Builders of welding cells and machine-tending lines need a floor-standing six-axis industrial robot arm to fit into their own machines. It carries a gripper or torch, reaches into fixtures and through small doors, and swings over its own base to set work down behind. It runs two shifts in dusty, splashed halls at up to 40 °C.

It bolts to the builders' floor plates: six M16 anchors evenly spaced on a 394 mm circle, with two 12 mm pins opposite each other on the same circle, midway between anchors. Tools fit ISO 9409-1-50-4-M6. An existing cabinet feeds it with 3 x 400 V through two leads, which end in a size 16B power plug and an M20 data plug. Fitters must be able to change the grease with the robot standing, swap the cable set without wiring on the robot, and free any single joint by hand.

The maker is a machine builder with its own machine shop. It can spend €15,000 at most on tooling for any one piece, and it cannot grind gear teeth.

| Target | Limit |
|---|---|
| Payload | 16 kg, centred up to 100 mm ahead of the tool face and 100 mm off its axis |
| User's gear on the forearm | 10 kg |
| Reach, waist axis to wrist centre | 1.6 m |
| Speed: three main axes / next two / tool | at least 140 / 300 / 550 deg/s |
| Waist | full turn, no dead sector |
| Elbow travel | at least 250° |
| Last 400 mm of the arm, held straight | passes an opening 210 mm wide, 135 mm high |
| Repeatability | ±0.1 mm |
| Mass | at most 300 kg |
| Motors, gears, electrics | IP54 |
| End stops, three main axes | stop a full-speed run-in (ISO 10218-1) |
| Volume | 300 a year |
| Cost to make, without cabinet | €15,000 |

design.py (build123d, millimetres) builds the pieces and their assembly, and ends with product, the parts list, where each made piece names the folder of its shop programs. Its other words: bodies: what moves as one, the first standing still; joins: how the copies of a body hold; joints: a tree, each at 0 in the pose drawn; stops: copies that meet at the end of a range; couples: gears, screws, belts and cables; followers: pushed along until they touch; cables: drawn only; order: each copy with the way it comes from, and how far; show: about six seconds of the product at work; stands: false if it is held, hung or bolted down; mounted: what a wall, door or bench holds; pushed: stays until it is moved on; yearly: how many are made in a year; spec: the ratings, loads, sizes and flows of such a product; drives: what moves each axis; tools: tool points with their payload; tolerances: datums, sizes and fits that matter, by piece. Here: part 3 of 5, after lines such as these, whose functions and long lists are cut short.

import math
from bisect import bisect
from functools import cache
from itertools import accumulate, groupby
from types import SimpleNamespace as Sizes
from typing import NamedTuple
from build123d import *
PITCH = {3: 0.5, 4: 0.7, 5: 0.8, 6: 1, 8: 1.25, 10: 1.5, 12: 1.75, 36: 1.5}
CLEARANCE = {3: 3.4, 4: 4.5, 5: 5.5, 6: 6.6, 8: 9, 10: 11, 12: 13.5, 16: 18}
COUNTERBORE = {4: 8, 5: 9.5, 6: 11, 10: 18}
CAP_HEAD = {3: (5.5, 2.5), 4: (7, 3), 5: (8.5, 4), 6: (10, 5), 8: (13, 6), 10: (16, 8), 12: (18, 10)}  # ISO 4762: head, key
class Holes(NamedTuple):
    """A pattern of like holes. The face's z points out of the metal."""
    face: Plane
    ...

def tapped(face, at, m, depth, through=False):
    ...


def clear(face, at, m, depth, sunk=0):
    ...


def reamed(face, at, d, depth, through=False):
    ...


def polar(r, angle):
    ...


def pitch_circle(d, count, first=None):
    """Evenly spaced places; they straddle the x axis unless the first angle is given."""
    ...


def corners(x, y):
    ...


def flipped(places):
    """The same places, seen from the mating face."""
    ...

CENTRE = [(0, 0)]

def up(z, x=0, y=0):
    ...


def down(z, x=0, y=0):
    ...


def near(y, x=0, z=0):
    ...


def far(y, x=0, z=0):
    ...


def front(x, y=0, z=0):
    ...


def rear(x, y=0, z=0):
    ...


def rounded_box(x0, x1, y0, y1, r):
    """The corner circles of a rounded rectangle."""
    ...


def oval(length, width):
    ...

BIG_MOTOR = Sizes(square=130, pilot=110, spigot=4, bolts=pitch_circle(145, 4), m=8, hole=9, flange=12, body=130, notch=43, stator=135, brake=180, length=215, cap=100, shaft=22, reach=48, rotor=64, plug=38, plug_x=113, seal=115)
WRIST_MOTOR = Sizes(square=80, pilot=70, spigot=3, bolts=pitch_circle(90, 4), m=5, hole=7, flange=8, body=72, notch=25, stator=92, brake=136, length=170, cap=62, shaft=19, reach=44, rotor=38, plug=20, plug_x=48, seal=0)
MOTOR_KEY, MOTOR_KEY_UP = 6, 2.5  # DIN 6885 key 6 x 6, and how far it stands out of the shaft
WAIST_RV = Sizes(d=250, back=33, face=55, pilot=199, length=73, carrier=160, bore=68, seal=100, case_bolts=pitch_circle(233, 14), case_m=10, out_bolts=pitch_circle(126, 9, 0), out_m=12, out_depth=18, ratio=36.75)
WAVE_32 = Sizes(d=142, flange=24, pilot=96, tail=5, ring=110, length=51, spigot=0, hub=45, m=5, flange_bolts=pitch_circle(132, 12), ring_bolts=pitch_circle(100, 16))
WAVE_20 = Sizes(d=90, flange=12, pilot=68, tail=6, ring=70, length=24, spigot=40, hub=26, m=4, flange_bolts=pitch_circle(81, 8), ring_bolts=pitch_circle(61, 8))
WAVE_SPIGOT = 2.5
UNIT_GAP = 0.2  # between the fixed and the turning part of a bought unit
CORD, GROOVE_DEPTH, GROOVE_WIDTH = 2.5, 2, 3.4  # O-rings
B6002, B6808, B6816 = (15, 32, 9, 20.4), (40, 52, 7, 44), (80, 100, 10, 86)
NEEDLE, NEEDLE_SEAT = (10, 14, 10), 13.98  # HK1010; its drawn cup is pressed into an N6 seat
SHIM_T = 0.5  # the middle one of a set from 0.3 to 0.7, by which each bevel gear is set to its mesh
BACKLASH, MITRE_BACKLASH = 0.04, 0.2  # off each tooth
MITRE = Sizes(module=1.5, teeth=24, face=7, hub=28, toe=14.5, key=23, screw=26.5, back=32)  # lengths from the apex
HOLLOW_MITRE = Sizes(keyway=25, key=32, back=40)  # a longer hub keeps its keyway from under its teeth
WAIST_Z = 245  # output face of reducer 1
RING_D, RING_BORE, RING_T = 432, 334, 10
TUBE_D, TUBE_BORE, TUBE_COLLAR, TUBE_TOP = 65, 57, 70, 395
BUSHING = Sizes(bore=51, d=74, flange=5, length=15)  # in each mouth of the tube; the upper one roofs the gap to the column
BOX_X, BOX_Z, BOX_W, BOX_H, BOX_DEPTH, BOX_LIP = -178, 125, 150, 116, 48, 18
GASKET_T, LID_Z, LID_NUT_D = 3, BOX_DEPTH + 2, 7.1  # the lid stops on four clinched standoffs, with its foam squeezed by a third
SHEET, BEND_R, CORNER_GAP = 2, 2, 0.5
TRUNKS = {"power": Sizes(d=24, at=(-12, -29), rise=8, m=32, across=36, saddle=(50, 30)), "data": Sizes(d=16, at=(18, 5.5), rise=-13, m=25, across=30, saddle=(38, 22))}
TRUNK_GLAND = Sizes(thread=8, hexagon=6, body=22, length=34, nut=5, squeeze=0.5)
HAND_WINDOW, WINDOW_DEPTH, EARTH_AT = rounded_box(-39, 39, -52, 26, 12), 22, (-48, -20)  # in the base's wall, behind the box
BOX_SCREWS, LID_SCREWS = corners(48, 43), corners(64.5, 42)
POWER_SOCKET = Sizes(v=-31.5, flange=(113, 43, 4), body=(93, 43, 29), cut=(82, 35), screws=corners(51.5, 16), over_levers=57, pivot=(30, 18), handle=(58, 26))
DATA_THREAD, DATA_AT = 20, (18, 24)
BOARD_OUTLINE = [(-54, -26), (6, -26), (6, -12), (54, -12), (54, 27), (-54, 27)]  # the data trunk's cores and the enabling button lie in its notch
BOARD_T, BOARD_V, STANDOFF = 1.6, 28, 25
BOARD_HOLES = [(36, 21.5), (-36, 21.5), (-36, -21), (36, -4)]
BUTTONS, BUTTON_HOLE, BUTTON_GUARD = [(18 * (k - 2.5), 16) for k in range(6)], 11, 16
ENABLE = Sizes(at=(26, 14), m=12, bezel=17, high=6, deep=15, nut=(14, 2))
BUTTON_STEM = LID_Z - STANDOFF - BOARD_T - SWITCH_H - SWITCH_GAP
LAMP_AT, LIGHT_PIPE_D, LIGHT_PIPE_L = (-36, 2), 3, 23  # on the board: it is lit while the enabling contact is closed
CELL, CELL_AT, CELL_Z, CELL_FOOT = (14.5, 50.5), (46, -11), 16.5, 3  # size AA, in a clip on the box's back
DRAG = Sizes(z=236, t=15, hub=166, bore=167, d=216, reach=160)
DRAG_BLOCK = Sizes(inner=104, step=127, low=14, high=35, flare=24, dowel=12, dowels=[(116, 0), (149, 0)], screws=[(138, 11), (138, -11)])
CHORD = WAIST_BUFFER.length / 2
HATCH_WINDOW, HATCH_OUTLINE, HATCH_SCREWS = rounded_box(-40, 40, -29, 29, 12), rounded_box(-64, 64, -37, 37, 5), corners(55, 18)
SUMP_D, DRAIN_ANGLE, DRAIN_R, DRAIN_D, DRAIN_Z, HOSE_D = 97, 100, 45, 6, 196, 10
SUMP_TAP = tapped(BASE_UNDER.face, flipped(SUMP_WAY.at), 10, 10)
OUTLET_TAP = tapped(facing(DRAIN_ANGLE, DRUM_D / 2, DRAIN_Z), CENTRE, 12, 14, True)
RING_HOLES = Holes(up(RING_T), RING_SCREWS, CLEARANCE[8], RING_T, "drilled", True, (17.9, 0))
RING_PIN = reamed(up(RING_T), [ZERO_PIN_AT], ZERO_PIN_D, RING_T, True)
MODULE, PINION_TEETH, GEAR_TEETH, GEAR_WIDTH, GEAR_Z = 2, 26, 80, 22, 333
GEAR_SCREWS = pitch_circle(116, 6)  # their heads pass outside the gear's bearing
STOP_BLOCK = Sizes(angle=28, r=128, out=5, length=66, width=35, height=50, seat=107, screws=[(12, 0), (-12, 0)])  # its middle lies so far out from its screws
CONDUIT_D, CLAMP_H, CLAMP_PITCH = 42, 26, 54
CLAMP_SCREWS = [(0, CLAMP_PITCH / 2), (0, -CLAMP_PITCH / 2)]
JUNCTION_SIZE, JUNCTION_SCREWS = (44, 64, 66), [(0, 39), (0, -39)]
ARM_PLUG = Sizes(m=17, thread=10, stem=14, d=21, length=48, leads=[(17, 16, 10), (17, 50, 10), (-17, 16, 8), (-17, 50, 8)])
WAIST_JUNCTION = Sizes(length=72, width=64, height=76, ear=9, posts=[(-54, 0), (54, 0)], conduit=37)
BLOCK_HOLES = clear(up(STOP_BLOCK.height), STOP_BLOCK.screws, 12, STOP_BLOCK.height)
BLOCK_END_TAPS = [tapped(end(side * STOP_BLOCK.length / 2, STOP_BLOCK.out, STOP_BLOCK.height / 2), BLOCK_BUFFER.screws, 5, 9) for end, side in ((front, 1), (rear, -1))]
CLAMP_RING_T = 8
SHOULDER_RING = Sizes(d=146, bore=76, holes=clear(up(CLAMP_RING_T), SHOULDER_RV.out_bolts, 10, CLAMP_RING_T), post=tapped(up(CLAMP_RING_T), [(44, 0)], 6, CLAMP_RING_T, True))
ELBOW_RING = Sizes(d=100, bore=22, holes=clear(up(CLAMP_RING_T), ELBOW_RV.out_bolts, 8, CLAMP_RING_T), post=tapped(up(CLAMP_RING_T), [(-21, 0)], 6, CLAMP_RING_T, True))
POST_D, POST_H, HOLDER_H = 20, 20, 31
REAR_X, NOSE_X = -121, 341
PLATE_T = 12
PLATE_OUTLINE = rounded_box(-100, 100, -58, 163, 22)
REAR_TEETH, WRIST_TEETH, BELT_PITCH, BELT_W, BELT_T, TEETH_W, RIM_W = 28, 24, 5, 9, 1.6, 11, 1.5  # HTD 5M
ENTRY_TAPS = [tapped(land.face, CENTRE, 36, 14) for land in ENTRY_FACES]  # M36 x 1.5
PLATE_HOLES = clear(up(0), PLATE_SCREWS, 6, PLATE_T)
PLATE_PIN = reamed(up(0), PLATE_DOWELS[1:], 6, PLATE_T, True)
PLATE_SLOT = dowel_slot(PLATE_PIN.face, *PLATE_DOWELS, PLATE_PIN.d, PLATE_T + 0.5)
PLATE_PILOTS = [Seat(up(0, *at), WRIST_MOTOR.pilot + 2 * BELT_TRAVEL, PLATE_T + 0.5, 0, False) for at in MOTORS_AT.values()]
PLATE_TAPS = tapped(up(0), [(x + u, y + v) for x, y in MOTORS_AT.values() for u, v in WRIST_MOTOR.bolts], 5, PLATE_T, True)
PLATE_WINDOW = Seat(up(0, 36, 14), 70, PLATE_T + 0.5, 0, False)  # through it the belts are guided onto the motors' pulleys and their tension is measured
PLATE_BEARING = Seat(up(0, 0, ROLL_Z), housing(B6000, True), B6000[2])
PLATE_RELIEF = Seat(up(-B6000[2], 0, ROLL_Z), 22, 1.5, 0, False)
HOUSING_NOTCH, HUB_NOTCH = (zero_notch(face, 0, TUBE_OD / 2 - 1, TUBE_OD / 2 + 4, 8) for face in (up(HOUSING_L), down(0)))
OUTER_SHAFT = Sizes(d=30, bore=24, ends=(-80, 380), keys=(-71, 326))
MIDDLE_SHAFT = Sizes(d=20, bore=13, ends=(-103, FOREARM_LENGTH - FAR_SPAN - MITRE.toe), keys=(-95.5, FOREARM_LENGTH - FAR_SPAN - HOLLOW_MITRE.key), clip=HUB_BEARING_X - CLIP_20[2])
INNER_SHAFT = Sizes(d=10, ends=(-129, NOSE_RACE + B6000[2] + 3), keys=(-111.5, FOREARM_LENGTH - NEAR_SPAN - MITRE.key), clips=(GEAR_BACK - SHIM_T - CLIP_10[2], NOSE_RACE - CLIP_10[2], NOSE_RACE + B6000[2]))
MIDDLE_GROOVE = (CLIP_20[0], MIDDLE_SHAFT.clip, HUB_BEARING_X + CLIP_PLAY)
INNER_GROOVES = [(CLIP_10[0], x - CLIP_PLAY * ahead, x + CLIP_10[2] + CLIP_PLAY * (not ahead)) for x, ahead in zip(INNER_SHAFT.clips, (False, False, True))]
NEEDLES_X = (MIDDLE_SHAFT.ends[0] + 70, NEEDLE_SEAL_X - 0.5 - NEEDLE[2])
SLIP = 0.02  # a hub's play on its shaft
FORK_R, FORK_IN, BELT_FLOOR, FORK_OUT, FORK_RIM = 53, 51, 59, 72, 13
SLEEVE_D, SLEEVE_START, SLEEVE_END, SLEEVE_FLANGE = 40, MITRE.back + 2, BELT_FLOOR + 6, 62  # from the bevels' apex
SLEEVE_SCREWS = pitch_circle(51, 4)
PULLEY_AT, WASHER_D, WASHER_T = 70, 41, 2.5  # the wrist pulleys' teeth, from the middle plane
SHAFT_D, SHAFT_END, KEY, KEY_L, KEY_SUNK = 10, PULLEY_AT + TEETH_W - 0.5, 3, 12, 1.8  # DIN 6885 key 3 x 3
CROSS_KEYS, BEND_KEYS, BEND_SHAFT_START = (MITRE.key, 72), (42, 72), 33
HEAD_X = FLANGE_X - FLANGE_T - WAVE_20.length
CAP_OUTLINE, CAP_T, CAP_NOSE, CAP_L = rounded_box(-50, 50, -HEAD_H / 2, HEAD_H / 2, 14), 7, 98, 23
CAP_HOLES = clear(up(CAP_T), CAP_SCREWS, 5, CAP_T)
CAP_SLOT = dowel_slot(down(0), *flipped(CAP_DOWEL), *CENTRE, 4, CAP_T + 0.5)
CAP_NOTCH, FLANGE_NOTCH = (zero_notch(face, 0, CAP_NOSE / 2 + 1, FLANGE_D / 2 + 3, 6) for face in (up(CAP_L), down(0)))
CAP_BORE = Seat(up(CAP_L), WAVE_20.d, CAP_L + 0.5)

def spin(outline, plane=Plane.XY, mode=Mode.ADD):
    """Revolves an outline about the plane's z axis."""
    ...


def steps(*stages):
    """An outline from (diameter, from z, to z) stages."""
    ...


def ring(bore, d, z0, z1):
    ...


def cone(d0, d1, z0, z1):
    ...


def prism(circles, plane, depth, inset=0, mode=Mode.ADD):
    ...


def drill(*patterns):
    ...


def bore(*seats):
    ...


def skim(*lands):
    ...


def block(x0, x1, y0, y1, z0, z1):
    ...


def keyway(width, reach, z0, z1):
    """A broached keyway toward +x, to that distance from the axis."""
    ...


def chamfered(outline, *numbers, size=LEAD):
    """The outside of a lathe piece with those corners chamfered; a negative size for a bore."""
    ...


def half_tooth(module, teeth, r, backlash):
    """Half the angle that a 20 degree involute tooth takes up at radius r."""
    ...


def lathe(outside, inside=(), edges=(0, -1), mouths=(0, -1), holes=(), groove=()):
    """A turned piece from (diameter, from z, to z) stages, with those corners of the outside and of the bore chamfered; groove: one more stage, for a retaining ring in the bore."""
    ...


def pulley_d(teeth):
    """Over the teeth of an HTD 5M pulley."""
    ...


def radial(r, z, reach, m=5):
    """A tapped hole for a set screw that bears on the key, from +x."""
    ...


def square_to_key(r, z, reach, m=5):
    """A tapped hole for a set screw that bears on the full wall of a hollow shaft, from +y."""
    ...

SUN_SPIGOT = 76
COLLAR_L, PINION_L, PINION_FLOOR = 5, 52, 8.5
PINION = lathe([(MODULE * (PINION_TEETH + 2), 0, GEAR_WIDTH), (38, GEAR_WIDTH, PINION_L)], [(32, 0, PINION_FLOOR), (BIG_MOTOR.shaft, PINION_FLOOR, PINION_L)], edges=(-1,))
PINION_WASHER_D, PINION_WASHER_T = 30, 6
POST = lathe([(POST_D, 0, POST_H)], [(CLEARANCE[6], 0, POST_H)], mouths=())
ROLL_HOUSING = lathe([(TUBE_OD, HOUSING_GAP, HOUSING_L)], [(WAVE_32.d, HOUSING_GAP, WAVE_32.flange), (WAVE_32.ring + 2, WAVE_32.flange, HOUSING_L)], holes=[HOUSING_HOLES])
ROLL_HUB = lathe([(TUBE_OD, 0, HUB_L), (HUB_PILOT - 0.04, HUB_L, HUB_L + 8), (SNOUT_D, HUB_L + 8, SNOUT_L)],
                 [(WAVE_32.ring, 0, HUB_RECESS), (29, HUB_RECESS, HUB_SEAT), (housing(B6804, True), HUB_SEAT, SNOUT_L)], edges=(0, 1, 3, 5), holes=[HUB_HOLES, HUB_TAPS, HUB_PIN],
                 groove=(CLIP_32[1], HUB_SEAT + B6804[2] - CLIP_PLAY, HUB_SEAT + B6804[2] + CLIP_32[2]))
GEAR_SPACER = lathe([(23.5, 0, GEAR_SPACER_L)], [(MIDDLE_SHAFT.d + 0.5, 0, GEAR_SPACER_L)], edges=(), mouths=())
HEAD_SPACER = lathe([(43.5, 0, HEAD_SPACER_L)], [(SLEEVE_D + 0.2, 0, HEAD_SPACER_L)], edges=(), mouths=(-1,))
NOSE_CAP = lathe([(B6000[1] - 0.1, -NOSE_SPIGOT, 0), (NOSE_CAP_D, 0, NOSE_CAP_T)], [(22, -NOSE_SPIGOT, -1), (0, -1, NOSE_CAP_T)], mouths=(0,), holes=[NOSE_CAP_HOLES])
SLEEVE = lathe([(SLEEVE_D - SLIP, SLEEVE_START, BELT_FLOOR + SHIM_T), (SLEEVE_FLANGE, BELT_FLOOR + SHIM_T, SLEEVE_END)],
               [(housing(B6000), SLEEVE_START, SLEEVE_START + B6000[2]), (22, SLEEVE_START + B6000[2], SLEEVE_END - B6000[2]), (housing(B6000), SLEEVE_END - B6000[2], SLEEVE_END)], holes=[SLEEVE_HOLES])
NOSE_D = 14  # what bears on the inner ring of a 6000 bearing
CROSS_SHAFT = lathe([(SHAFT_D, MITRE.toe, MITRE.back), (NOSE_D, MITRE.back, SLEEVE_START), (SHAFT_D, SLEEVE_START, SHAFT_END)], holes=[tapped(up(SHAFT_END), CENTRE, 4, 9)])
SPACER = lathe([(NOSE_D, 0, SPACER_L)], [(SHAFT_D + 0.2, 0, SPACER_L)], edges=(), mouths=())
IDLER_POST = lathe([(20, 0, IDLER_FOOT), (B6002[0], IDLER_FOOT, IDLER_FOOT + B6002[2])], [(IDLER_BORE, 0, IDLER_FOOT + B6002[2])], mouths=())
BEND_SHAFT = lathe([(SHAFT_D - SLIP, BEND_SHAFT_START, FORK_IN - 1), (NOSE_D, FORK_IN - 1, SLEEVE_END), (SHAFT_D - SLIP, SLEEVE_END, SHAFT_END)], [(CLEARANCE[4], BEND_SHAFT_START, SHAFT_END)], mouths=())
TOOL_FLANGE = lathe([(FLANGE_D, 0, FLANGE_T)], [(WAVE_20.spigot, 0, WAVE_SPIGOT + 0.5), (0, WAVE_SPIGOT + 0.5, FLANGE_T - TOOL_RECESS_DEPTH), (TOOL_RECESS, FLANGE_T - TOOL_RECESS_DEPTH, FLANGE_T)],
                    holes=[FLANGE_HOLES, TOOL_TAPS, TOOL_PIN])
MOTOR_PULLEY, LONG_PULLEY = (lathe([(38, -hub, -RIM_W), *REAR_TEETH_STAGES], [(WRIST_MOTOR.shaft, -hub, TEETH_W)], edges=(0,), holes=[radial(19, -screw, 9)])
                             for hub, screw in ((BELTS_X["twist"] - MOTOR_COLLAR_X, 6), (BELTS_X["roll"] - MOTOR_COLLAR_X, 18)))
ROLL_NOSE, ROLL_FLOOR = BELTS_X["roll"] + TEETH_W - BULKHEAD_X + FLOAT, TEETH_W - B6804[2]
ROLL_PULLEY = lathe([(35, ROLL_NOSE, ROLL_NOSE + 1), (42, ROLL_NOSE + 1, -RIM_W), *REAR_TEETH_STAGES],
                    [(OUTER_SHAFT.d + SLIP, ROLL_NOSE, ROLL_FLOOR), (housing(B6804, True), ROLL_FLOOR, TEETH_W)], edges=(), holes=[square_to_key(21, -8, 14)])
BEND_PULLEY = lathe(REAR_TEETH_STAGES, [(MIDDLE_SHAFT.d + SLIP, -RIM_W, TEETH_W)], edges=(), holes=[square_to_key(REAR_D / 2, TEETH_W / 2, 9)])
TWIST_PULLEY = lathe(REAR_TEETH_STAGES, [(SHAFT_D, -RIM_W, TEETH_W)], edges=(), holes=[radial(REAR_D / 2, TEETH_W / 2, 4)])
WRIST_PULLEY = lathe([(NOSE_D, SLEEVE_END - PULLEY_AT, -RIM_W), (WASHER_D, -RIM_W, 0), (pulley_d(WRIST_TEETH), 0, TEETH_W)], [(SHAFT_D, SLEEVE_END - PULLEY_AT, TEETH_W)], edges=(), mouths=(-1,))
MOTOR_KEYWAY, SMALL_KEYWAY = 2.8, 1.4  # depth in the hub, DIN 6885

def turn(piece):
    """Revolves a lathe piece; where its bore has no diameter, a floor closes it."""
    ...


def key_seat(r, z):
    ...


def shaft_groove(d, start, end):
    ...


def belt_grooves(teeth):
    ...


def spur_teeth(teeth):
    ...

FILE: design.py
def make_pinion():
    with BuildPart() as pinion:
        turn(PINION)
        spur_teeth(PINION_TEETH)
        keyway(MOTOR_KEY, BIG_MOTOR.shaft / 2 + MOTOR_KEYWAY, 0, PINION_L)
    return pinion.part


def make_holder_post():
    with BuildPart() as post:
        turn(POST)
    return post.part


def make_roll_housing():
    with BuildPart() as case:
        turn(ROLL_HOUSING)
        skim(HOUSING_NOTCH)
    return case.part

def make_roll_hub():
    with BuildPart() as hub:
        turn(ROLL_HUB)
        skim(HUB_NOTCH)
    return hub.part


def make_gear_spacer():
    with BuildPart() as spacer:
        turn(GEAR_SPACER)
    return spacer.part


def make_head_spacer():
    with BuildPart() as spacer:
        turn(HEAD_SPACER)
    return spacer.part


def make_nose_cap():
    with BuildPart() as cap:
        turn(NOSE_CAP)
    return cap.part


def make_bearing_sleeve():
    with BuildPart() as sleeve:
        turn(SLEEVE)
    return sleeve.part


def make_bearing_spacer():
    with BuildPart() as spacer:
        turn(SPACER)
    return spacer.part


def make_idler_post():
    with BuildPart() as post:
        turn(IDLER_POST)
    return post.part


def make_cross_shaft():
    with BuildPart() as shaft:
        turn(CROSS_SHAFT)
        for z in CROSS_KEYS:
            key_seat(SHAFT_D / 2, z)
    return shaft.part


def make_bend_shaft():
    with BuildPart() as shaft:
        turn(BEND_SHAFT)
        for z in BEND_KEYS:
            key_seat(SHAFT_D / 2, z)
    return shaft.part


def make_tool_flange():
    with BuildPart() as flange:
        turn(TOOL_FLANGE)
        skim(FLANGE_NOTCH)
    return flange.part


def motor_pulley(piece):
    with BuildPart() as pulley:
        turn(piece)
        belt_grooves(REAR_TEETH)
        keyway(MOTOR_KEY, WRIST_MOTOR.shaft / 2 + MOTOR_KEYWAY, piece.outside[0][1], TEETH_W)
    return pulley.part


def make_motor_pulley():
    return motor_pulley(MOTOR_PULLEY)


def make_long_pulley():
    return motor_pulley(LONG_PULLEY)


def make_roll_pulley():
    with BuildPart() as pulley:
        turn(ROLL_PULLEY)
        belt_grooves(REAR_TEETH)
        keyway(KEY, OUTER_SHAFT.d / 2 + SMALL_KEYWAY, ROLL_NOSE, TEETH_W)
    return pulley.part


def make_bend_pulley():
    with BuildPart() as pulley:
        turn(BEND_PULLEY)
        belt_grooves(REAR_TEETH)
        keyway(KEY, MIDDLE_SHAFT.d / 2 + SMALL_KEYWAY, -RIM_W, TEETH_W)
    return pulley.part


def make_twist_pulley():
    with BuildPart() as pulley:
        turn(TWIST_PULLEY)
        belt_grooves(REAR_TEETH)
        keyway(KEY, SHAFT_D / 2 + SMALL_KEYWAY, -20, 20)
    return pulley.part


def make_wrist_pulley():
    with BuildPart() as pulley:
        turn(WRIST_PULLEY)
        belt_grooves(WRIST_TEETH)
        keyway(KEY, SHAFT_D / 2 + SMALL_KEYWAY, -20, 20)
    return pulley.part


# ---------------------------------------------------------------- the long shafts (z is the forearm's x)
def make_outer_shaft():
    with BuildPart() as shaft:
        turn(lathe([(OUTER_SHAFT.d, *OUTER_SHAFT.ends)], [(OUTER_SHAFT.bore, *OUTER_SHAFT.ends)], mouths=()))
        for z in OUTER_SHAFT.keys:
            key_seat(OUTER_SHAFT.d / 2, z)
    return shaft.part


def make_middle_shaft():
    (start, end), (deep, last) = MIDDLE_SHAFT.ends, NEEDLES_X
    bores = [(NEEDLE[1], start, deep), (NEEDLE_SEAT, deep, deep + NEEDLE[2]), (MIDDLE_SHAFT.bore, deep + NEEDLE[2], last), (NEEDLE_SEAT, last, end)]
    with BuildPart() as shaft:
        turn(lathe([(MIDDLE_SHAFT.d, start, end)], bores, mouths=()))
        shaft_groove(*MIDDLE_GROOVE)
        for z in MIDDLE_SHAFT.keys:
            key_seat(MIDDLE_SHAFT.d / 2, z)
    return shaft.part


def make_inner_shaft():
    with BuildPart() as shaft:
        turn(lathe([(INNER_SHAFT.d, *INNER_SHAFT.ends)]))
        for groove in INNER_GROOVES:
            shaft_groove(*groove)
        for z in INNER_SHAFT.keys:
            key_seat(INNER_SHAFT.d / 2, z)
    return shaft.part


# ---------------------------------------------------------------- milled pieces
def make_motor_plate():
    with BuildPart() as plate:
        prism(PLATE_OUTLINE, up(-PLATE_T), PLATE_T)
        bore(*PLATE_PILOTS, PLATE_WINDOW, PLATE_BEARING, PLATE_RELIEF)
        skim(PLATE_SLOT)
        drill(PLATE_HOLES, PLATE_PIN, PLATE_TAPS)
    return plate.part


def make_head_cap():
    with BuildPart() as cap:
        prism(CAP_OUTLINE, up(0), CAP_T)
        spin(ring(0, CAP_NOSE, CAP_T, CAP_L))
        bore(CAP_BORE)
        skim(CAP_NOTCH, CAP_SLOT)
        drill(CAP_HOLES)
    return cap.part


def make_stop_block():
    with BuildPart() as stop:
        with Locations((0, STOP_BLOCK.out)):
            Box(STOP_BLOCK.length, STOP_BLOCK.width, STOP_BLOCK.height, align=(Align.CENTER, Align.CENTER, Align.MIN))
        drill(BLOCK_HOLES, *BLOCK_END_TAPS)
    return stop.part


DRAG_TAPS = tapped(up(DRAG.t), DRAG_BLOCK.screws, 8, DRAG.t, True)
# Both dowels carry the stop's blow, so both holes are round: they are reamed through ring and block together, which then stay a marked pair
DRAG_PINS = reamed(up(DRAG.t), DRAG_BLOCK.dowels, DRAG_BLOCK.dowel, DRAG.t, True)
DRAG_BLOCK_HOLES = clear(up(DRAG_BLOCK.high), DRAG_BLOCK.screws, 8, DRAG_BLOCK.high)
DRAG_BLOCK_PINS = reamed(up(DRAG_BLOCK.high), DRAG_BLOCK.dowels, DRAG_BLOCK.dowel, DRAG_BLOCK.high, True)


def drag_flank(x, inset=0):
    """A place on the flank of the drag ring's arm and block. Both flare, so that they lie flat on a buffer and on an anvil."""
    flare = math.radians(DRAG_BLOCK.flare)
    return x, x * math.tan(flare) - (CHORD + inset) / math.cos(flare)


def drag_outline(r=2):
    (x0, y0), (x1, y1) = (drag_flank(x, r) for x in (DRAG_BLOCK.inner + r, DRAG.reach - r))
    return [(x1, -y1, r), (x1, y1, r), (x0, y0, r), (x0, -y0, r)]


def make_drag_block():
    with BuildPart() as drag:
        prism(drag_outline(), up(0), DRAG_BLOCK.high)
        add(block(0, DRAG_BLOCK.step, -50, 50, DRAG_BLOCK.low, DRAG_BLOCK.high), mode=Mode.SUBTRACT)  # it passes under the reducer's screws
        drill(DRAG_BLOCK_HOLES, DRAG_BLOCK_PINS)
    return drag.part


# ---------------------------------------------------------------- plate and sheet
LID_BUTTONS = [(x, y + BOARD_V) for x, y in BUTTONS]
SOCKET_SCREWS = [(x, y + POWER_SOCKET.v) for x, y in POWER_SOCKET.screws]
BOX_CUTS = [(x, y, CLEARANCE[5]) for x, y in (*BOX_SCREWS, EARTH_AT, CELL_AT)] + [(*trunk.at, trunk.m + 0.4) for trunk in TRUNKS.values()] + [(x, y + BOARD_V, 4.2) for x, y in BOARD_HOLES]
LID_CUTS = [(x, y, CLEARANCE[4]) for x, y in LID_SCREWS + SOCKET_SCREWS] + [(x, y, BUTTON_HOLE) for x, y in LID_BUTTONS]
DATA_CUT = (*DATA_AT, DATA_THREAD + 0.4)
HATCH_CUTS = [(x, y, CLEARANCE[5]) for x, y in HATCH_SCREWS]
LID_CUTS += [(*ENABLE.at, ENABLE.m + 0.2), (LAMP_AT[0], LAMP_AT[1] + BOARD_V, LIGHT_PIPE_D)]
LID_WINDOW = [(x, y + POWER_SOCKET.v, 2) for x, y in corners(POWER_SOCKET.cut[0] / 2 - 2, POWER_SOCKET.cut[1] / 2 - 2)]
LID_OUTLINE = rounded_box(-BOX_W / 2, BOX_W / 2, -BOX_H / 2, BOX_H / 2, 4)
GASKET_WINDOW = rounded_box(BOX_LIP - BOX_W / 2, BOX_W / 2 - BOX_LIP, 6 - BOX_H / 2, BOX_H / 2 - 6, 2)
GASKET_CUTS = [(x, y, LID_NUT_D + 0.4) for x, y in LID_SCREWS]
SHIM_CUTS = [(x, y, CLEARANCE[4]) for x, y in SLEEVE_SCREWS] + [(0, 0, SLEEVE_D + 0.4)]
WALL_ENDS = (BOX_H / 2 - SHEET - CORNER_GAP, BOX_W / 2)  # half lengths of the walls with a lip, and of the two that close over their edges


def cut_out(cuts, plane=Plane.XY, thickness=SHEET):
    with BuildSketch(plane) as holes:
        for x, y, d in cuts:
            with Locations((x, y)):
                Circle(d / 2)
    extrude(holes.sketch, thickness, mode=Mode.SUBTRACT)


def make_white_ring():
    with BuildPart() as cover:
        spin(ring(RING_BORE, RING_D, 0, RING_T))
        drill(RING_HOLES, RING_PIN)
    return cover.part


def make_drag_ring():
    with BuildPart() as drag:
        with BuildSketch():
            Circle(DRAG.d / 2)
            flank_ends = [drag_flank(x) for x in (DRAG.reach, DRAG_BLOCK.inner)]
            Polygon(*flank_ends, *flipped(flank_ends[::-1]), align=None)
            Circle(DRAG.bore / 2, mode=Mode.SUBTRACT)
        extrude(amount=DRAG.t)
        drill(DRAG_TAPS, DRAG_PINS)
    return drag.part


def make_hatch_cover():
    with BuildPart() as cover:
        prism(HATCH_OUTLINE, up(0), SHEET)
        cut_out(HATCH_CUTS)
    return cover.part


def make_sleeve_shim():
    with BuildPart() as shim:
        spin(ring(0, SLEEVE_FLANGE, 0, SHIM_T))
        cut_out(SHIM_CUTS, thickness=SHIM_T)
    return shim.part


def make_shoulder_clamp_ring():
    with BuildPart() as clamp:
        spin(ring(SHOULDER_RING.bore, SHOULDER_RING.d, 0, CLAMP_RING_T))
        drill(SHOULDER_RING.holes, SHOULDER_RING.post)
    return clamp.part


def make_elbow_clamp_ring():
    with BuildPart() as clamp:
        spin(ring(ELBOW_RING.bore, ELBOW_RING.d, 0, CLAMP_RING_T))
        drill(ELBOW_RING.holes, ELBOW_RING.post)
    return clamp.part


def make_pulley_washer():
    with BuildPart() as washer:
        spin(ring(CLEARANCE[4], WASHER_D, 0, WASHER_T))
    return washer.part


def make_pinion_washer():
    with BuildPart() as washer:
        spin(ring(CLEARANCE[6], PINION_WASHER_D, 0, PINION_WASHER_T))
    return washer.part


def make_connector_box():
    """The slits at its corners are filled with seam sealer before it is painted"""
    bend = SHEET + BEND_R
    with BuildPart() as box:
        for plane, across, along, lip, end in ((Plane.XZ, BOX_W, BOX_H, BOX_LIP, WALL_ENDS[0]), (Plane.YZ, BOX_H, BOX_W, 0, WALL_ENDS[1])):
            high = BOX_DEPTH if lip else BOX_DEPTH + bend
            with BuildSketch(plane) as folded:
                with Locations((0, high / 2)):
                    RectangleRounded(across, high, bend)
                    RectangleRounded(across - 2 * SHEET, high - 2 * SHEET, BEND_R, mode=Mode.SUBTRACT)
                with Locations((0, BOX_DEPTH + (0 if lip else bend))):
                    Rectangle(across - 2 * lip, 2 * bend, mode=Mode.SUBTRACT)
            extrude(amount=along / 2 - bend, both=True)
            extrude(folded.sketch & block(-BOX_W, BOX_W, -BOX_W, BOX_W, bend, BOX_DEPTH + 1), end, both=True)
        cut_out(BOX_CUTS)
        cut_out([DATA_CUT], front(-BOX_W / 2))
        cut_out([(x, y, LID_NUT_D) for x, y in LID_SCREWS], up(BOX_DEPTH - SHEET))
    return box.part


def make_box_lid():
    with BuildPart() as lid:
        prism(LID_OUTLINE, up(0), SHEET)
        prism(LID_WINDOW, up(0), SHEET, mode=Mode.SUBTRACT)
        cut_out(LID_CUTS)
    return lid.part


def make_lid_gasket():
    with BuildPart() as gasket:
        prism(LID_OUTLINE, up(0), GASKET_T)
        prism(GASKET_WINDOW, up(0), GASKET_T, mode=Mode.SUBTRACT)
        cut_out(GASKET_CUTS, thickness=GASKET_T)
    return gasket.part


def make_brake_board():
    """Releases each brake by hand, and leads the backup cell to the encoders"""
    with BuildPart() as board:
        with BuildSketch():
            Polygon(*BOARD_OUTLINE, align=None)
            with Locations(*BOARD_HOLES):
                Circle(1.6, mode=Mode.SUBTRACT)
        extrude(amount=BOARD_T)
    return board.part


# ---------------------------------------------------------------- bought: motors (z from the flange's face toward the encoder; plugs and key toward +x)
PLAY = 0.04  # of a bought pilot, h7 in H7


def seal_groove(inner, face):
    spin(ring(inner + CORD - GROOVE_WIDTH, inner + CORD + GROOVE_WIDTH, -GROOVE_DEPTH, 0), face, Mode.SUBTRACT)


def motor_section(m, inset):
    """A square with its corners notched for the screws."""
    with BuildSketch() as sketch:
        Rectangle(m.body - 2 * inset, m.body - 2 * inset)
        with Locations(*corners(m.notch + m.body / 4, m.notch + m.body / 4)):
            RectangleRounded(m.body / 2, m.body / 2, CAP_HEAD[m.m][0] / 2, mode=Mode.SUBTRACT)
    return sketch.sketch


def make_motor_stator(m):
    with BuildPart() as stator:
        prism(rounded_box(-m.square / 2, m.square / 2, -m.square / 2, m.square / 2, 9), up(0), m.flange)
        extrude(motor_section(m, 0.5), m.stator)
        spin(chamfered(steps((m.pilot - PLAY, -m.spigot, 0)), 0) + [(0, 0), (0, -m.spigot)])
        spin([(0, -m.spigot), *steps((m.shaft + 6 + 2 * UNIT_GAP, -m.spigot, 20), (m.rotor + 1, 20, m.stator - 12), (m.shaft + 2 * UNIT_GAP, m.stator - 12, m.stator)), (0, m.stator)], mode=Mode.SUBTRACT)
        with BuildSketch(up(m.flange)) as holes:
            with Locations(*m.bolts):
                Circle(m.hole / 2)
        extrude(holes.sketch, -m.flange, mode=Mode.SUBTRACT)
        if m.seal:
            seal_groove(m.seal, down(0))
        if m is WRIST_MOTOR:
            angled_plug(m, plugs(m)[0], m.body / 2 - 2, 50)
    return stator.part


def make_motor_rotor(m):
    disc = (m.stator + m.brake) / 2
    with BuildPart() as rotor:
        shaft = steps((m.shaft - SLIP, -m.reach, -COLLAR_L), (m.shaft + 6, -COLLAR_L, 20 + UNIT_GAP), (m.rotor, 20 + UNIT_GAP, m.stator - 12 - UNIT_GAP), (m.shaft, m.stator - 12 - UNIT_GAP, disc - 3),
                      (m.cap - 12, disc - 3, disc + 3), (10, disc + 3, m.brake + 12), (36, m.brake + 12, m.brake + 14))
        spin([(0, -m.reach), *chamfered(shaft, 0), (0, m.brake + 14)])
        prism(oval(m.reach - 12, MOTOR_KEY - SLIP), Plane((0, 0, -m.reach / 2 - 4), (0, 0, 1), (1, 0, 0)), m.shaft / 2 + MOTOR_KEY_UP)
        if m.seal:
            drill(tapped(down(-m.reach), CENTRE, 6, 18))
    return rotor.part


def make_motor_brake(m):
    disc = (m.stator + m.brake) / 2
    with BuildPart() as brake:
        extrude(Pos(0, 0, m.stator) * motor_section(m, 1.5), m.brake - m.stator)
        spin([(0, m.stator), *steps((m.shaft + 2, m.stator, disc - 3.3), (m.cap - 10, disc - 3.3, disc + 3.3), (12, disc + 3.3, m.brake)), (0, m.brake)], mode=Mode.SUBTRACT)
    return brake.part


def plugs(m):
    """Where the power cable and the encoder cable leave a motor: sideways from the plug box of a large one, forward from the plugs of a small one."""
    if m is WRIST_MOTOR:
        return [(m.plug_x, 0, 40), (m.plug_x, 0, m.length - 38)]
    return [(m.plug_x, -m.plug / 2, m.length - back) for back in (16, 42)]


def angled_plug(m, mouth, foot, length):
    """A small motor's plug on its post, which rises from that distance from the axis."""
    x, y, z = mouth
    add(block(foot, x, 2 - m.plug / 2, m.plug / 2 - 2, z + 14, z + 32))
    spin([(0, 0), *steps((m.plug - 4, 0, 6), (m.plug, 6, length - 5), (m.plug - 5, length - 5, length)), (0, length)], up(z, x, y))


def make_motor_encoder(m):
    with BuildPart() as encoder:
        spin([(0, m.brake), (m.cap / 2, m.brake), (m.cap / 2, m.length, 7), (0, m.length)])
        if m is WRIST_MOTOR:
            angled_plug(m, plugs(m)[1], 0, 50)
        else:
            half, low = m.plug / 2, m.length - 60
            add(block(0, m.plug_x, 4 - half, half - 4, m.brake, m.brake + 18))
            add(block(m.body / 2, m.plug_x, 4 - half, half - 4, low, m.brake))
            prism(rounded_box(-half, half, -half, half, 4), up(low, m.plug_x), 61)
            spin([(0, 0), (half - 4, 0), (half - 4, 10, 2), (0, 10)], up(m.length, m.plug_x))
        spin(ring(0, 40, m.brake, m.brake + 17), mode=Mode.SUBTRACT)
    return encoder.part


# ---------------------------------------------------------------- bought: reducers
RV_SHOULDER, RV_BEARING = 8, 12  # the carrier's end plates; the main bearings beside them


def rv_case_bolts(unit):
    return clear(down(unit.back), unit.case_bolts, unit.case_m, unit.face - unit.back)


def rv_out_taps(unit):
    return tapped(down(0), unit.out_bolts, unit.out_m, unit.out_depth)


def rv_seals(unit):
    """Bores of the O-rings under the case's flange and on the output face; each lies between the grease and the screws."""
    return unit.pilot + 2, unit.seal


def make_rv_case(unit):
    rib = (RV_SHOULDER + RV_BEARING + 6, unit.length - RV_SHOULDER - RV_BEARING)
    with BuildPart() as case:
        spin(steps((unit.pilot, 7, unit.back), (unit.d, unit.back, unit.face), (unit.pilot - PLAY, unit.face, unit.length),
                   (unit.carrier + 4, unit.length, rib[1]), (unit.carrier - 6, rib[1], rib[0]), (unit.carrier + 4, rib[0], 14), (unit.carrier + 2 * UNIT_GAP, 14, 7)))
        with BuildSketch(up(unit.back)) as holes:
            with Locations(*unit.case_bolts):
                Circle(CLEARANCE[unit.case_m] / 2)
        extrude(holes.sketch, unit.face - unit.back, mode=Mode.SUBTRACT)
        seal_groove(rv_seals(unit)[0], up(unit.face))
    return case.part


def rv_bearing_places(unit):
    return [Pos(0, 0, RV_SHOULDER + 6), Pos(0, 0, unit.length - RV_SHOULDER - RV_BEARING)]


def make_rv_bearing(unit):
    with BuildPart() as bearing:
        spin(ring(unit.carrier - 12, unit.carrier + 4, 0, RV_BEARING))
    return bearing.part


def make_rv_carrier(unit, hub, hub_z):
    """hub, hub_z: the room of the input gear."""
    ends = (RV_SHOULDER + 6 - UNIT_GAP, unit.length - RV_SHOULDER + UNIT_GAP)
    with BuildPart() as carrier:
        spin(chamfered(steps((unit.carrier - PLAY, 0, ends[0]), (unit.carrier - 12 - 2 * UNIT_GAP, *ends), (unit.carrier, ends[1], unit.length - 1)), 0)
             + steps((hub + 2 * UNIT_GAP, unit.length - 1, hub_z - UNIT_GAP), (unit.bore, hub_z - UNIT_GAP, 0)))
        drill(rv_out_taps(unit))
        if unit is WAIST_RV:  # grease passes along the three crankshafts
            drill(Holes(down(0), pitch_circle(2 * DRAIN_R - 2, 3, -DRAIN_ANGLE), 8, hub_z, "drilled"))
        seal_groove(rv_seals(unit)[1], down(0))
    return carrier.part


SUN_D, SUN_FLANGE, SUN_Z, SUN_TOP = 92, 130, 46, GEAR_Z - WAIST_Z
SUN_TAPS = tapped(up(SUN_TOP), GEAR_SCREWS, 6, 12, True)
INPUT_HUB, INPUT_STEM = 38, 40


def make_rv_sun():
    with BuildPart() as sun:
        spin(steps((SUN_D, SUN_Z, SUN_TOP - 12), (SUN_FLANGE, SUN_TOP - 12, SUN_TOP), (SUN_SPIGOT - PLAY, SUN_TOP, SUN_TOP + 5), (WAIST_RV.bore, SUN_TOP + 5, SUN_Z)))
        drill(SUN_TAPS)
    return sun.part


def make_rv_input(m):
    """In the motor's own frame."""
    with BuildPart() as gear:
        spin(steps((24, -m.reach - INPUT_STEM, -m.reach - 10), (INPUT_HUB, -m.reach - 10, -COLLAR_L), (m.shaft, -COLLAR_L, -m.reach - 0.5), (CLEARANCE[6], -m.reach - 0.5, -m.reach - INPUT_STEM)))
        keyway(MOTOR_KEY, m.shaft / 2 + MOTOR_KEYWAY, -m.reach - 0.5, 0)
    return gear.part


def wave_ring_taps(unit):
    return tapped(up(unit.length), unit.ring_bolts, unit.m, 2 * unit.m + 2)


def make_wave_flange(unit):
    """The flexspline with the crossed-roller bearing's outer ring."""
    with BuildPart() as flange:
        spin(steps((unit.pilot - PLAY, -unit.tail, 0), (unit.d - PLAY, 0, unit.flange), (unit.ring + 2 * UNIT_GAP, unit.flange, unit.flange - 3), (unit.ring - 4, unit.flange - 3, unit.flange - 5),
                   (unit.ring + 2 * UNIT_GAP, unit.flange - 5, 1), (unit.hub + 2 * UNIT_GAP, 1, -unit.tail)))
        with BuildSketch() as holes:
            with Locations(*unit.flange_bolts):
                Circle(CLEARANCE[unit.m] / 2)
        extrude(holes.sketch, unit.flange, mode=Mode.SUBTRACT)
    return flange.part


def make_wave_ring(unit):
    """The circular spline with the bearing's inner ring."""
    top = [(unit.spigot - PLAY, unit.length, unit.length + WAVE_SPIGOT)] if unit.spigot else []
    with BuildPart() as spline:
        spin(steps((unit.ring, 1 + UNIT_GAP, unit.flange - 5 - UNIT_GAP), (unit.ring - 4 - 2 * UNIT_GAP, unit.flange - 5 - UNIT_GAP, unit.flange - 3 + UNIT_GAP), (unit.ring - PLAY, unit.flange - 3 + UNIT_GAP, unit.length),
                   *top, (unit.hub + 2 * UNIT_GAP, unit.length + WAVE_SPIGOT * len(top), 9 + UNIT_GAP), (unit.ring - 20, 9 + UNIT_GAP, 1 + UNIT_GAP)))
        drill(wave_ring_taps(unit))
    return spline.part


def wave_cam(unit):
    spin(ring(unit.hub - 1, unit.ring - 20 - 2 * UNIT_GAP, 1 + UNIT_GAP, 9))


BEND_SEAT_Y = FORK_IN - WAVE_20.length
ROLL_SET = square_to_key(WAVE_32.hub / 2, OUTER_SHAFT.keys[1] - NOSE_X, 14)
BEND_TAP = tapped(up(BEND_SHAFT_START - 0.5 - BEND_SEAT_Y), CENTRE, 4, BEND_SHAFT_START - 0.5 - BEND_SEAT_Y + WAVE_20.tail, True)


def make_roll_generator():
    ends = (ROLL_SET.face.origin.Z - 8, OUTER_SHAFT.ends[1] - NOSE_X)
    with BuildPart() as generator:
        spin(ring(OUTER_SHAFT.d + SLIP, WAVE_32.hub, *ends))
        wave_cam(WAVE_32)
        keyway(KEY, OUTER_SHAFT.d / 2 + SMALL_KEYWAY, *ends)
        drill(ROLL_SET)
    return generator.part


def make_bend_generator():
    floor, top = BEND_TAP.face.origin.Z, WAVE_20.length - 1
    with BuildPart() as generator:
        spin([(0, -WAVE_20.tail), *steps((WAVE_20.hub, -WAVE_20.tail, top), (SHAFT_D, top, floor)), (0, floor)])
        wave_cam(WAVE_20)
        keyway(KEY, SHAFT_D / 2 + SMALL_KEYWAY, floor, top)
        add(Solid.make_cylinder(2, BEND_TAP.depth, up(-WAVE_20.tail)), mode=Mode.SUBTRACT)
    return generator.part


def make_twist_generator():
    start, floor = SLEEVE_END - HEAD_X, SHAFT_END + 1 - HEAD_X
    with BuildPart() as generator:
        spin([(0, floor), *steps((SHAFT_D + SLIP, floor, start), (NOSE_D + 1, start, start + 5), (WAVE_20.hub, start + 5, WAVE_20.length - 1)), (0, WAVE_20.length - 1)])
        wave_cam(WAVE_20)
        keyway(KEY, SHAFT_D / 2 + SMALL_KEYWAY, start, floor)
    return generator.part


# ---------------------------------------------------------------- bought: gears, belts, bearings, seals, fasteners, fittings
MITRE_SET, HOLLOW_SET = radial(MITRE.hub / 2, MITRE.screw, 4), square_to_key(MITRE.hub / 2, HOLLOW_MITRE.key, 9)


def make_mitre_gear(bore_d, back, keyway_from, screw):
    """A stock mitre gear, with its apex at the origin and a tooth toward +x. Its lapped zerol teeth, for 10 m/s at full speed, are drawn straight"""
    module, r, lean = MITRE.module, MITRE.module * MITRE.teeth / 2, math.sqrt(0.5)
    cone_r, virtual = r / lean, MITRE.teeth / lean
    toe = 1 - MITRE.face / cone_r
    heel = lambda h: (r + h * lean, r - h * lean)
    flank = [(heel(h), 180 / MITRE.teeth - half_tooth(module, virtual, module * virtual / 2 + h, MITRE_BACKLASH) / lean) for h in (module * k for k in (-1.25, -0.5, 0, 0.5, 1, 1.3))]
    gap = [Vector(*polar(p[0], side * half), p[1]) for side, run in ((-1, flank[::-1]), (1, flank)) for p, half in run]
    flat_gap = [p * (cone_r / p.dot(Vector(lean, 0, lean))) for p in gap]
    cutter = Solid.make_loft([Wire.make_polygon([p * scale_by for p in flat_gap]) for scale_by in (toe - 0.06, 1.06)], ruled=True)
    tip, root = heel(module), heel(-2.4 * module)
    with BuildPart() as gear:
        spin([(bore_d / 2, MITRE.toe), (toe * 2 * r - MITRE.toe, MITRE.toe), (tip[0] * toe, tip[1] * toe), tip, root, (MITRE.hub / 2, root[1]), (MITRE.hub / 2, back), (bore_d / 2, back)])
        add([Rot(0, 0, (k + 0.5) * 360 / MITRE.teeth) * cutter for k in range(MITRE.teeth)], mode=Mode.SUBTRACT)
        drill(screw)
        keyway(KEY, bore_d / 2 + SMALL_KEYWAY, keyway_from, back)
    return gear.part


def make_belt(teeth, span, idler=None):
    """The back of a toothed belt, as it lies on its two pulleys and under its idler; its teeth are left out"""
    pulleys = [(x, 0, pulley_d(teeth) / 2 + 0.02) for x in (0, span)]
    if idler:
        pulleys.append((span + idler[0], idler[1], -B6002[1] / 2 - BELT_T - 0.02))
    with BuildPart() as belt:
        prism(pulleys, up(1), BELT_W, -BELT_T)
        prism(pulleys, up(1), BELT_W, mode=Mode.SUBTRACT)
    return belt.part


@cache
def make_ring(bore_d, d, width):
    """A bearing's ring, a needle cup, a lip seal, a standoff, a washer."""
    with BuildPart() as part:
        spin(chamfered(steps((d, 0, width)), 0, 1, size=0.25) + chamfered(steps((bore_d, 0, width)), 0, 1, size=-0.25)[::-1])
    return part.part


@cache
def make_flat_ring(bore_d, d, width, gap=0):
    """A shim, or with a gap a retaining ring, whose lugs are left out"""
    with BuildPart() as part:
        spin(ring(bore_d, d, 0, width))
        if gap:
            add(block(0, d, -gap / 2, gap / 2, 0, width), mode=Mode.SUBTRACT)
    return part.part


def inner_ring(bearing):
    return make_ring(bearing[0], bearing[3], bearing[2])


def outer_ring(bearing):
    return make_ring(round(bearing[3] + 0.1, 1), bearing[1], bearing[2])


def make_o_ring(bore_d):
    with BuildPart() as o_ring:
        Torus((bore_d + CORD) / 2, CORD / 2)
    return o_ring.part


def make_key():
    with BuildPart() as key:
        prism(oval(KEY_L, KEY), Plane((0, 0, 0), (0, 0, 1), (1, 0, 0)), KEY)
    return key.part


@cache
def make_fastener(standard, m, length):
    r, tip = m / 2, 0.7 * PITCH.get(m, 1)
    shank = [(0, -length), (r - tip, -length), (r, tip - length)]
    with BuildPart() as fastener:
        if standard == "ISO4762":
            (head, key), top = CAP_HEAD[m], m
            spin(shank + [(r, 0), (head / 2, 0), (head / 2, 0.9 * m), (head / 2 - 0.1 * m, m), (0, m)])
        elif standard == "ISO10642":
            key, top = 5, 0
            spin(shank + [(r, -0.62 * m), (1.12 * m, 0), (0, 0)])
        elif standard == "ISO7380":
            key, top = {6: 4, 10: 6}[m], 0.55 * m
            spin(shank + [(r, 0), (0.875 * m, 0), (0.875 * m, 0.1 * m), (0.7 * m, 0.35 * m), (0.42 * m, top), (0, top)])
        elif standard == "ISO4026":
            key, top = m / 2, 0
            spin(shank + [(r, 0), (0, 0)])
        else:  # a dowel
            key, end = 0, 0.1 * m
            spin([(0, 0), (r - end, 0), (r, end), (r, length - end), (r - end, length), (0, length)])
        if key:
            with BuildSketch(up(top)):
                RegularPolygon(key / 2, 6, major_radius=False)
            extrude(amount=-min(0.5 * m, 0.6 * top or m), mode=Mode.SUBTRACT)
    return fastener.part


NUT_M4 = (7, 3.2)  # ISO 4032: across flats, height


def make_nut(m, across, high):
    with BuildPart() as nut:
        with BuildSketch():
            RegularPolygon(across / 2, 6, major_radius=False)
            Circle(m / 2, mode=Mode.SUBTRACT)
        extrude(amount=high)
    return nut.part


def make_earth_lug():
    with BuildPart() as lug:
        prism([(0, 0, 5), (0, 8, 2.5)], up(0), 1)
        spin(cone(4.5, 4.5, 0, 8), far(6.5, 0, 2.6))
        spin(cone(5.3, 5.3, 0, 1), mode=Mode.SUBTRACT)
    return lug.part


def buffer_holes(size):
    return clear(up(size.length), size.screws, size.m, size.length, size.length - size.foot)


def make_block_buffer(size):
    with BuildPart() as buffer:
        prism(rounded_box(-size.width / 2, size.width / 2, -size.height / 2, size.height / 2, 3), up(0), size.length)
        drill(buffer_holes(size))
    return buffer.part


def hexagon(across, z0, z1):
    with BuildSketch(up(z0)) as sketch:
        RegularPolygon(across / 2, 6, major_radius=False)
    return Solid.extrude(sketch.sketch.face(), (0, 0, z1 - z0))

ELBOW_TAIL = (18, 0, SUMP_TAP.face.origin.Z - DRAIN_Z)
OUTLET_TAIL = OUTLET_TAP.depth + 12


def make_drain_elbow():
    """Its head swivels, and its tail points toward +x."""
    x, y, z = ELBOW_TAIL
    with BuildPart() as elbow:
        spin([(0, -8), *steps((SUMP_TAP.d, -8, 0), (14, 0, z + 7)), (0, z + 7)])
        spin(cone(13, 13, 0, x), front(0, y, z))
        spin(cone(DRAIN_D, DRAIN_D, -8, z + DRAIN_D / 2), mode=Mode.SUBTRACT)
        spin(cone(DRAIN_D, DRAIN_D, 0, x), front(0, y, z), Mode.SUBTRACT)
    return elbow.part


def make_grease_outlet():
    """A bulkhead union with a hose tail inside, and its screw cap on."""
    with BuildPart() as outlet:
        add(hexagon(17, 0, 5))
        spin([(0, -OUTLET_TAIL), *steps((HOSE_D - 2, -OUTLET_TAIL, -OUTLET_TAP.depth), (OUTLET_TAP.d, -OUTLET_TAP.depth, 0), (15, 0, 15)), (0, 15)])
        spin(cone(DRAIN_D, DRAIN_D, -OUTLET_TAIL, 12), mode=Mode.SUBTRACT)
    return outlet.part


def make_relief_plug():
    """Its ball and spring are left out"""
    with BuildPart() as plug:
        add(make_fastener("ISO4026", 10, 10))
        spin(cone(2, 2, -10, 0), mode=Mode.SUBTRACT)
    return plug.part


def make_backup_cell():
    with BuildPart() as cell:
        Cylinder(CELL[0] / 2, CELL[1], rotation=(90, 0, 0))
    return cell.part


def make_cell_clip():
    half = CELL[0] / 2 + 1.3
    with BuildPart() as clip:
        add(block(-half, half, -20, 20, 0, CELL_FOOT))
        add([block(-half, half, y, y + 10, 0, CELL_Z + 3) for y in (-20, 10)])
        spin(cone(CELL[0], CELL[0], -21, 21), far(0, 0, CELL_Z), Mode.SUBTRACT)
        drill(clear(up(CELL_FOOT), CENTRE, 5, CELL_FOOT))
    return clip.part


CLAMP_GRIP, CLAMP_W = 40, 24


def make_conduit_clamp():
    with BuildPart() as clamp:
        with BuildSketch(Plane.YZ):
            with Locations((0, CLAMP_GRIP / 2)):
                RectangleRounded(CLAMP_PITCH + 14, CLAMP_GRIP, 3)
            with Locations((0, CLAMP_H)):
                Circle(CLAMP_H - 1)
                Circle(CONDUIT_D / 2 + 0.5, mode=Mode.SUBTRACT)
        extrude(amount=CLAMP_W / 2, both=True)
        drill(clear(up(CLAMP_GRIP), CLAMP_SCREWS, 5, CLAMP_GRIP, 0)._replace(sink=(COUNTERBORE[5], 0.5)))
    return clamp.part


HOLDER_GRIP = 3


def make_conduit_holder():
    with BuildPart() as holder:
        with BuildSketch(Plane.YZ):
            with Locations((0, HOLDER_H / 2)):
                Rectangle(POST_D + 4, HOLDER_H)
            with Locations((0, HOLDER_H)):
                Circle(CONDUIT_D / 2 + 4.5)
                Circle(CONDUIT_D / 2 + 0.5, mode=Mode.SUBTRACT)
        extrude(amount=POST_D / 2, both=True)
        drill(clear(up(2 * HOLDER_H), CENTRE, 6, 2 * HOLDER_H, 2 * HOLDER_H - HOLDER_GRIP))
    return holder.part


def open_ring():
    """The joint of a fitting that folds open about a hinge on its -x side, and is snapped shut round the finished harness."""
    add(block(0, 30, -0.2, 0.2, -30, 30), mode=Mode.SUBTRACT)


def make_conduit_fitting():
    with BuildPart() as fitting:
        spin(steps((ENTRY_TAPS[0].d, -10, 0), (CONDUIT_D + 6, 0, 10), (CONDUIT_D + 1, 10, 2), (29, 2, -10)))
        open_ring()
    return fitting.part


HARNESS_D, GLAND_L = 24, 24


def make_harness_gland():
    with BuildPart() as gland:
        add(hexagon(46, 0, 6))
        spin([(0, -10), *steps((ENTRY_TAPS[1].d, -10, 0), (42, 0, GLAND_L - 8)), (15, GLAND_L), (0, GLAND_L)])
        spin(cone(HARNESS_D, HARNESS_D, -10, GLAND_L), mode=Mode.SUBTRACT)
        open_ring()
    return gland.part


def make_port_cap(d):
    r = d / 2
    with BuildPart() as cap:
        spin([(0, 3), (r + 3, 3, 2), (r + 3, 0), (r + 0.3, 0), (r + 0.3, -5), (r - 1, -7), (0, -7)])
    return cap.part


def make_trunk_gland(trunk):
    """It seals its trunk in the box's back; two screws draw its saddle onto the jacket, which takes all pull and twist off the cores"""
    size, (wide, high) = TRUNK_GLAND, trunk.saddle
    with BuildPart() as gland:
        add(hexagon(trunk.across, 0, size.hexagon))
        spin([(0, -size.thread), *steps((trunk.m, -size.thread, 0), (trunk.m + 1, 0, size.length)), (0, size.length)])
        prism(rounded_box(-wide / 2, wide / 2, -high / 4, high / 4, 2), up(size.body), size.length - size.body)
        for side in (1, -1):
            spin(cone(7, 7, 0, high / 4 + 3), far(0, side * (wide / 2 - 4), (size.body + size.length) / 2))
        spin([(0, -size.thread), *steps((trunk.d, -size.thread, size.body), (trunk.d - size.squeeze, size.body, size.length)), (0, size.length)], mode=Mode.SUBTRACT)
    return gland.part


def make_enabling_button():
    """A sealed push button, sunk in its guard collar"""
    r = ENABLE.bezel / 2
    with BuildPart() as button:
        spin([(0, -ENABLE.deep), *steps((ENABLE.m, -ENABLE.deep, 0), (ENABLE.bezel, 0, ENABLE.high)), (r - 2, ENABLE.high), (r - 2, 2), (r - 3.5, 2), (r - 3.5, ENABLE.high - 1, 1), (0, ENABLE.high - 1)])
    return button.part


def make_tube_bushing():
    bore_r, r, seat = BUSHING.bore / 2, BUSHING.d / 2, TUBE_BORE / 2
    with BuildPart() as bushing:
        spin([(bore_r, BUSHING.flange, 4), (r, BUSHING.flange, 2), (r, 0), (seat, 0), (seat, 2 - BUSHING.length), (seat - 1, -BUSHING.length), (bore_r + 1, -BUSHING.length), (bore_r, 3 - BUSHING.length)])
    return bushing.part


def make_button():
    """A neck that seals in the lid, a guard collar, and sunk in this a cap on a membrane, with a stem down to the switch"""
    neck, guard, well, skin = BUTTON_HOLE / 2 + 0.4, BUTTON_GUARD / 2, BUTTON_HOLE / 2 - 0.5, SHEET + 2
    with BuildPart() as button:
        spin([(0, skin + 3), (3.5, skin + 3, 1), (3.5, skin + 0.6), (guard - 1.5, skin + 0.6), (guard - 1.5, skin + 4), (guard, skin + 4), (guard, SHEET), (neck, SHEET), (neck, -1), (well + 0.3, -2.5),
              (well - 0.3, -2.5), (well - 0.3, skin), (2.5, skin), (2.5, -BUTTON_STEM), (0, -BUTTON_STEM)])
    return button.part


def make_light_pipe():
    """Its crush ribs and its sealing washer are left out"""
    r = LIGHT_PIPE_D / 2
    with BuildPart() as pipe:
        spin([(0, 1.5), (r + 1, 1.5, 1), (r + 1, 0), (r + 0.1, 0), (r + 0.1, -SHEET), (r - 0.1, -SHEET - 1), (r - 0.1, -LIGHT_PIPE_L), (0, -LIGHT_PIPE_L)])
    return pipe.part


JUNCTION_EAR = 6


ARM_SOCKETS = [front(JUNCTION_SIZE[0] / 2, y, z) for y, z, d in ARM_PLUG.leads]


def make_junction():
    """The leads of motors 3 to 6 come together in it, at four keyed sockets; its inside and their contacts are left out"""
    width, length, high = JUNCTION_SIZE
    with BuildPart() as junction:
        prism(rounded_box(-width / 2, width / 2, -length / 2, length / 2, 4), up(0), high)
        prism(rounded_box(-8, 8, -45, 45, 6), up(0), JUNCTION_EAR)
        drill(clear(up(JUNCTION_EAR), JUNCTION_SCREWS, 5, JUNCTION_EAR))
        for face in ARM_SOCKETS:
            spin(cone(ARM_PLUG.m, ARM_PLUG.m, 0, ARM_PLUG.stem), face)
    return junction.part


def make_arm_plug():
    """Its coupling ring, shell and nut are drawn as one"""
    size = ARM_PLUG
    with BuildPart() as plug:
        spin([*steps((size.m, size.thread, 0), (size.d, 0, 18), (size.d - 3, 18, size.length - 8), (size.d - 5, size.length - 8, size.length)), (0, size.length), (0, size.thread)])
    return plug.part


JUNCTION_ENTRY = tapped(rear(-WAIST_JUNCTION.length / 2, 0, WAIST_JUNCTION.conduit), CENTRE, 36, 11, True)
WAIST_JUNCTION_HOLES = clear(up(WAIST_JUNCTION.ear), WAIST_JUNCTION.posts, 6, WAIST_JUNCTION.ear)


def make_waist_junction():
    """Two shells close round both trunks where they branch, and grip them; it has a thread for the conduit's fitting; its inside is left out"""
    size = WAIST_JUNCTION
    with BuildPart() as junction:
        prism(rounded_box(-size.length / 2, size.length / 2, -size.width / 2, size.width / 2, 6), up(0), size.height)
        prism([(x, y, POST_D / 2) for x, y in size.posts], up(0), size.ear)
        drill(JUNCTION_ENTRY, WAIST_JUNCTION_HOLES)
    return junction.part


SOCKET_IN, SOCKET_OUT, NUT_T = 12, 20, 5


def make_socket(thread):
    with BuildPart() as socket:
        spin([(0, -SOCKET_IN), *steps((thread, -SOCKET_IN, 0), (thread + 9, 0, 3), (thread + 3, 3, SOCKET_OUT), (thread - 2, SOCKET_OUT, 8)), (0, 8)])
        add(block(thread / 2 - 3, thread / 2, -1.5, 1.5, 8, SOCKET_OUT))  # its key
    return socket.part


def make_power_socket():
    """Its two locking levers stand open; its contacts are left out"""
    size = POWER_SOCKET
    with BuildPart() as socket:
        for (length, width, high), r in ((size.flange, 4), (size.body, 9)):
            with BuildSketch():
                RectangleRounded(length, width, r)
            extrude(amount=high)
        with BuildSketch(up(size.body[2])):
            RectangleRounded(*size.cut, 3)
        extrude(amount=-12, mode=Mode.SUBTRACT)
        with BuildSketch():
            RectangleRounded(size.cut[0] - 2, size.cut[1] - 2, 2)
        extrude(amount=-SOCKET_IN)
        cut_out([(x, y, CLEARANCE[4]) for x, y in size.screws], thickness=size.flange[2])
        half, cheek = size.over_levers / 2, size.body[1] / 2 + 2
        for end in (1, -1):
            pivot, handle = ((end * x, z) for x, z in (size.pivot, size.handle))
            spin(cone(5, 5, -cheek - 2, cheek + 2), near(0, *handle))
            for side in (1, -1):
                spin(cone(8, 8, *sorted((side * (cheek - 3), side * half))), near(0, *pivot))
                prism([(*pivot, 7), (*handle, 3)], near(side * (cheek + 1) + 1), 2)
    return socket.part


# ---------------------------------------------------------------- places
def at(plane):
    return plane.location


def along_x(x, y=0, z=0, way=1, toward=(0, 0, -1)):
    """A place whose z runs along the forearm, and whose x (key, flat or plugs) points toward."""
    return at(Plane((x, y, z), toward, (way, 0, 0)))


def point(place, *xyz):
    return [round(v, 3) for v in (place * Pos(*xyz)).position]
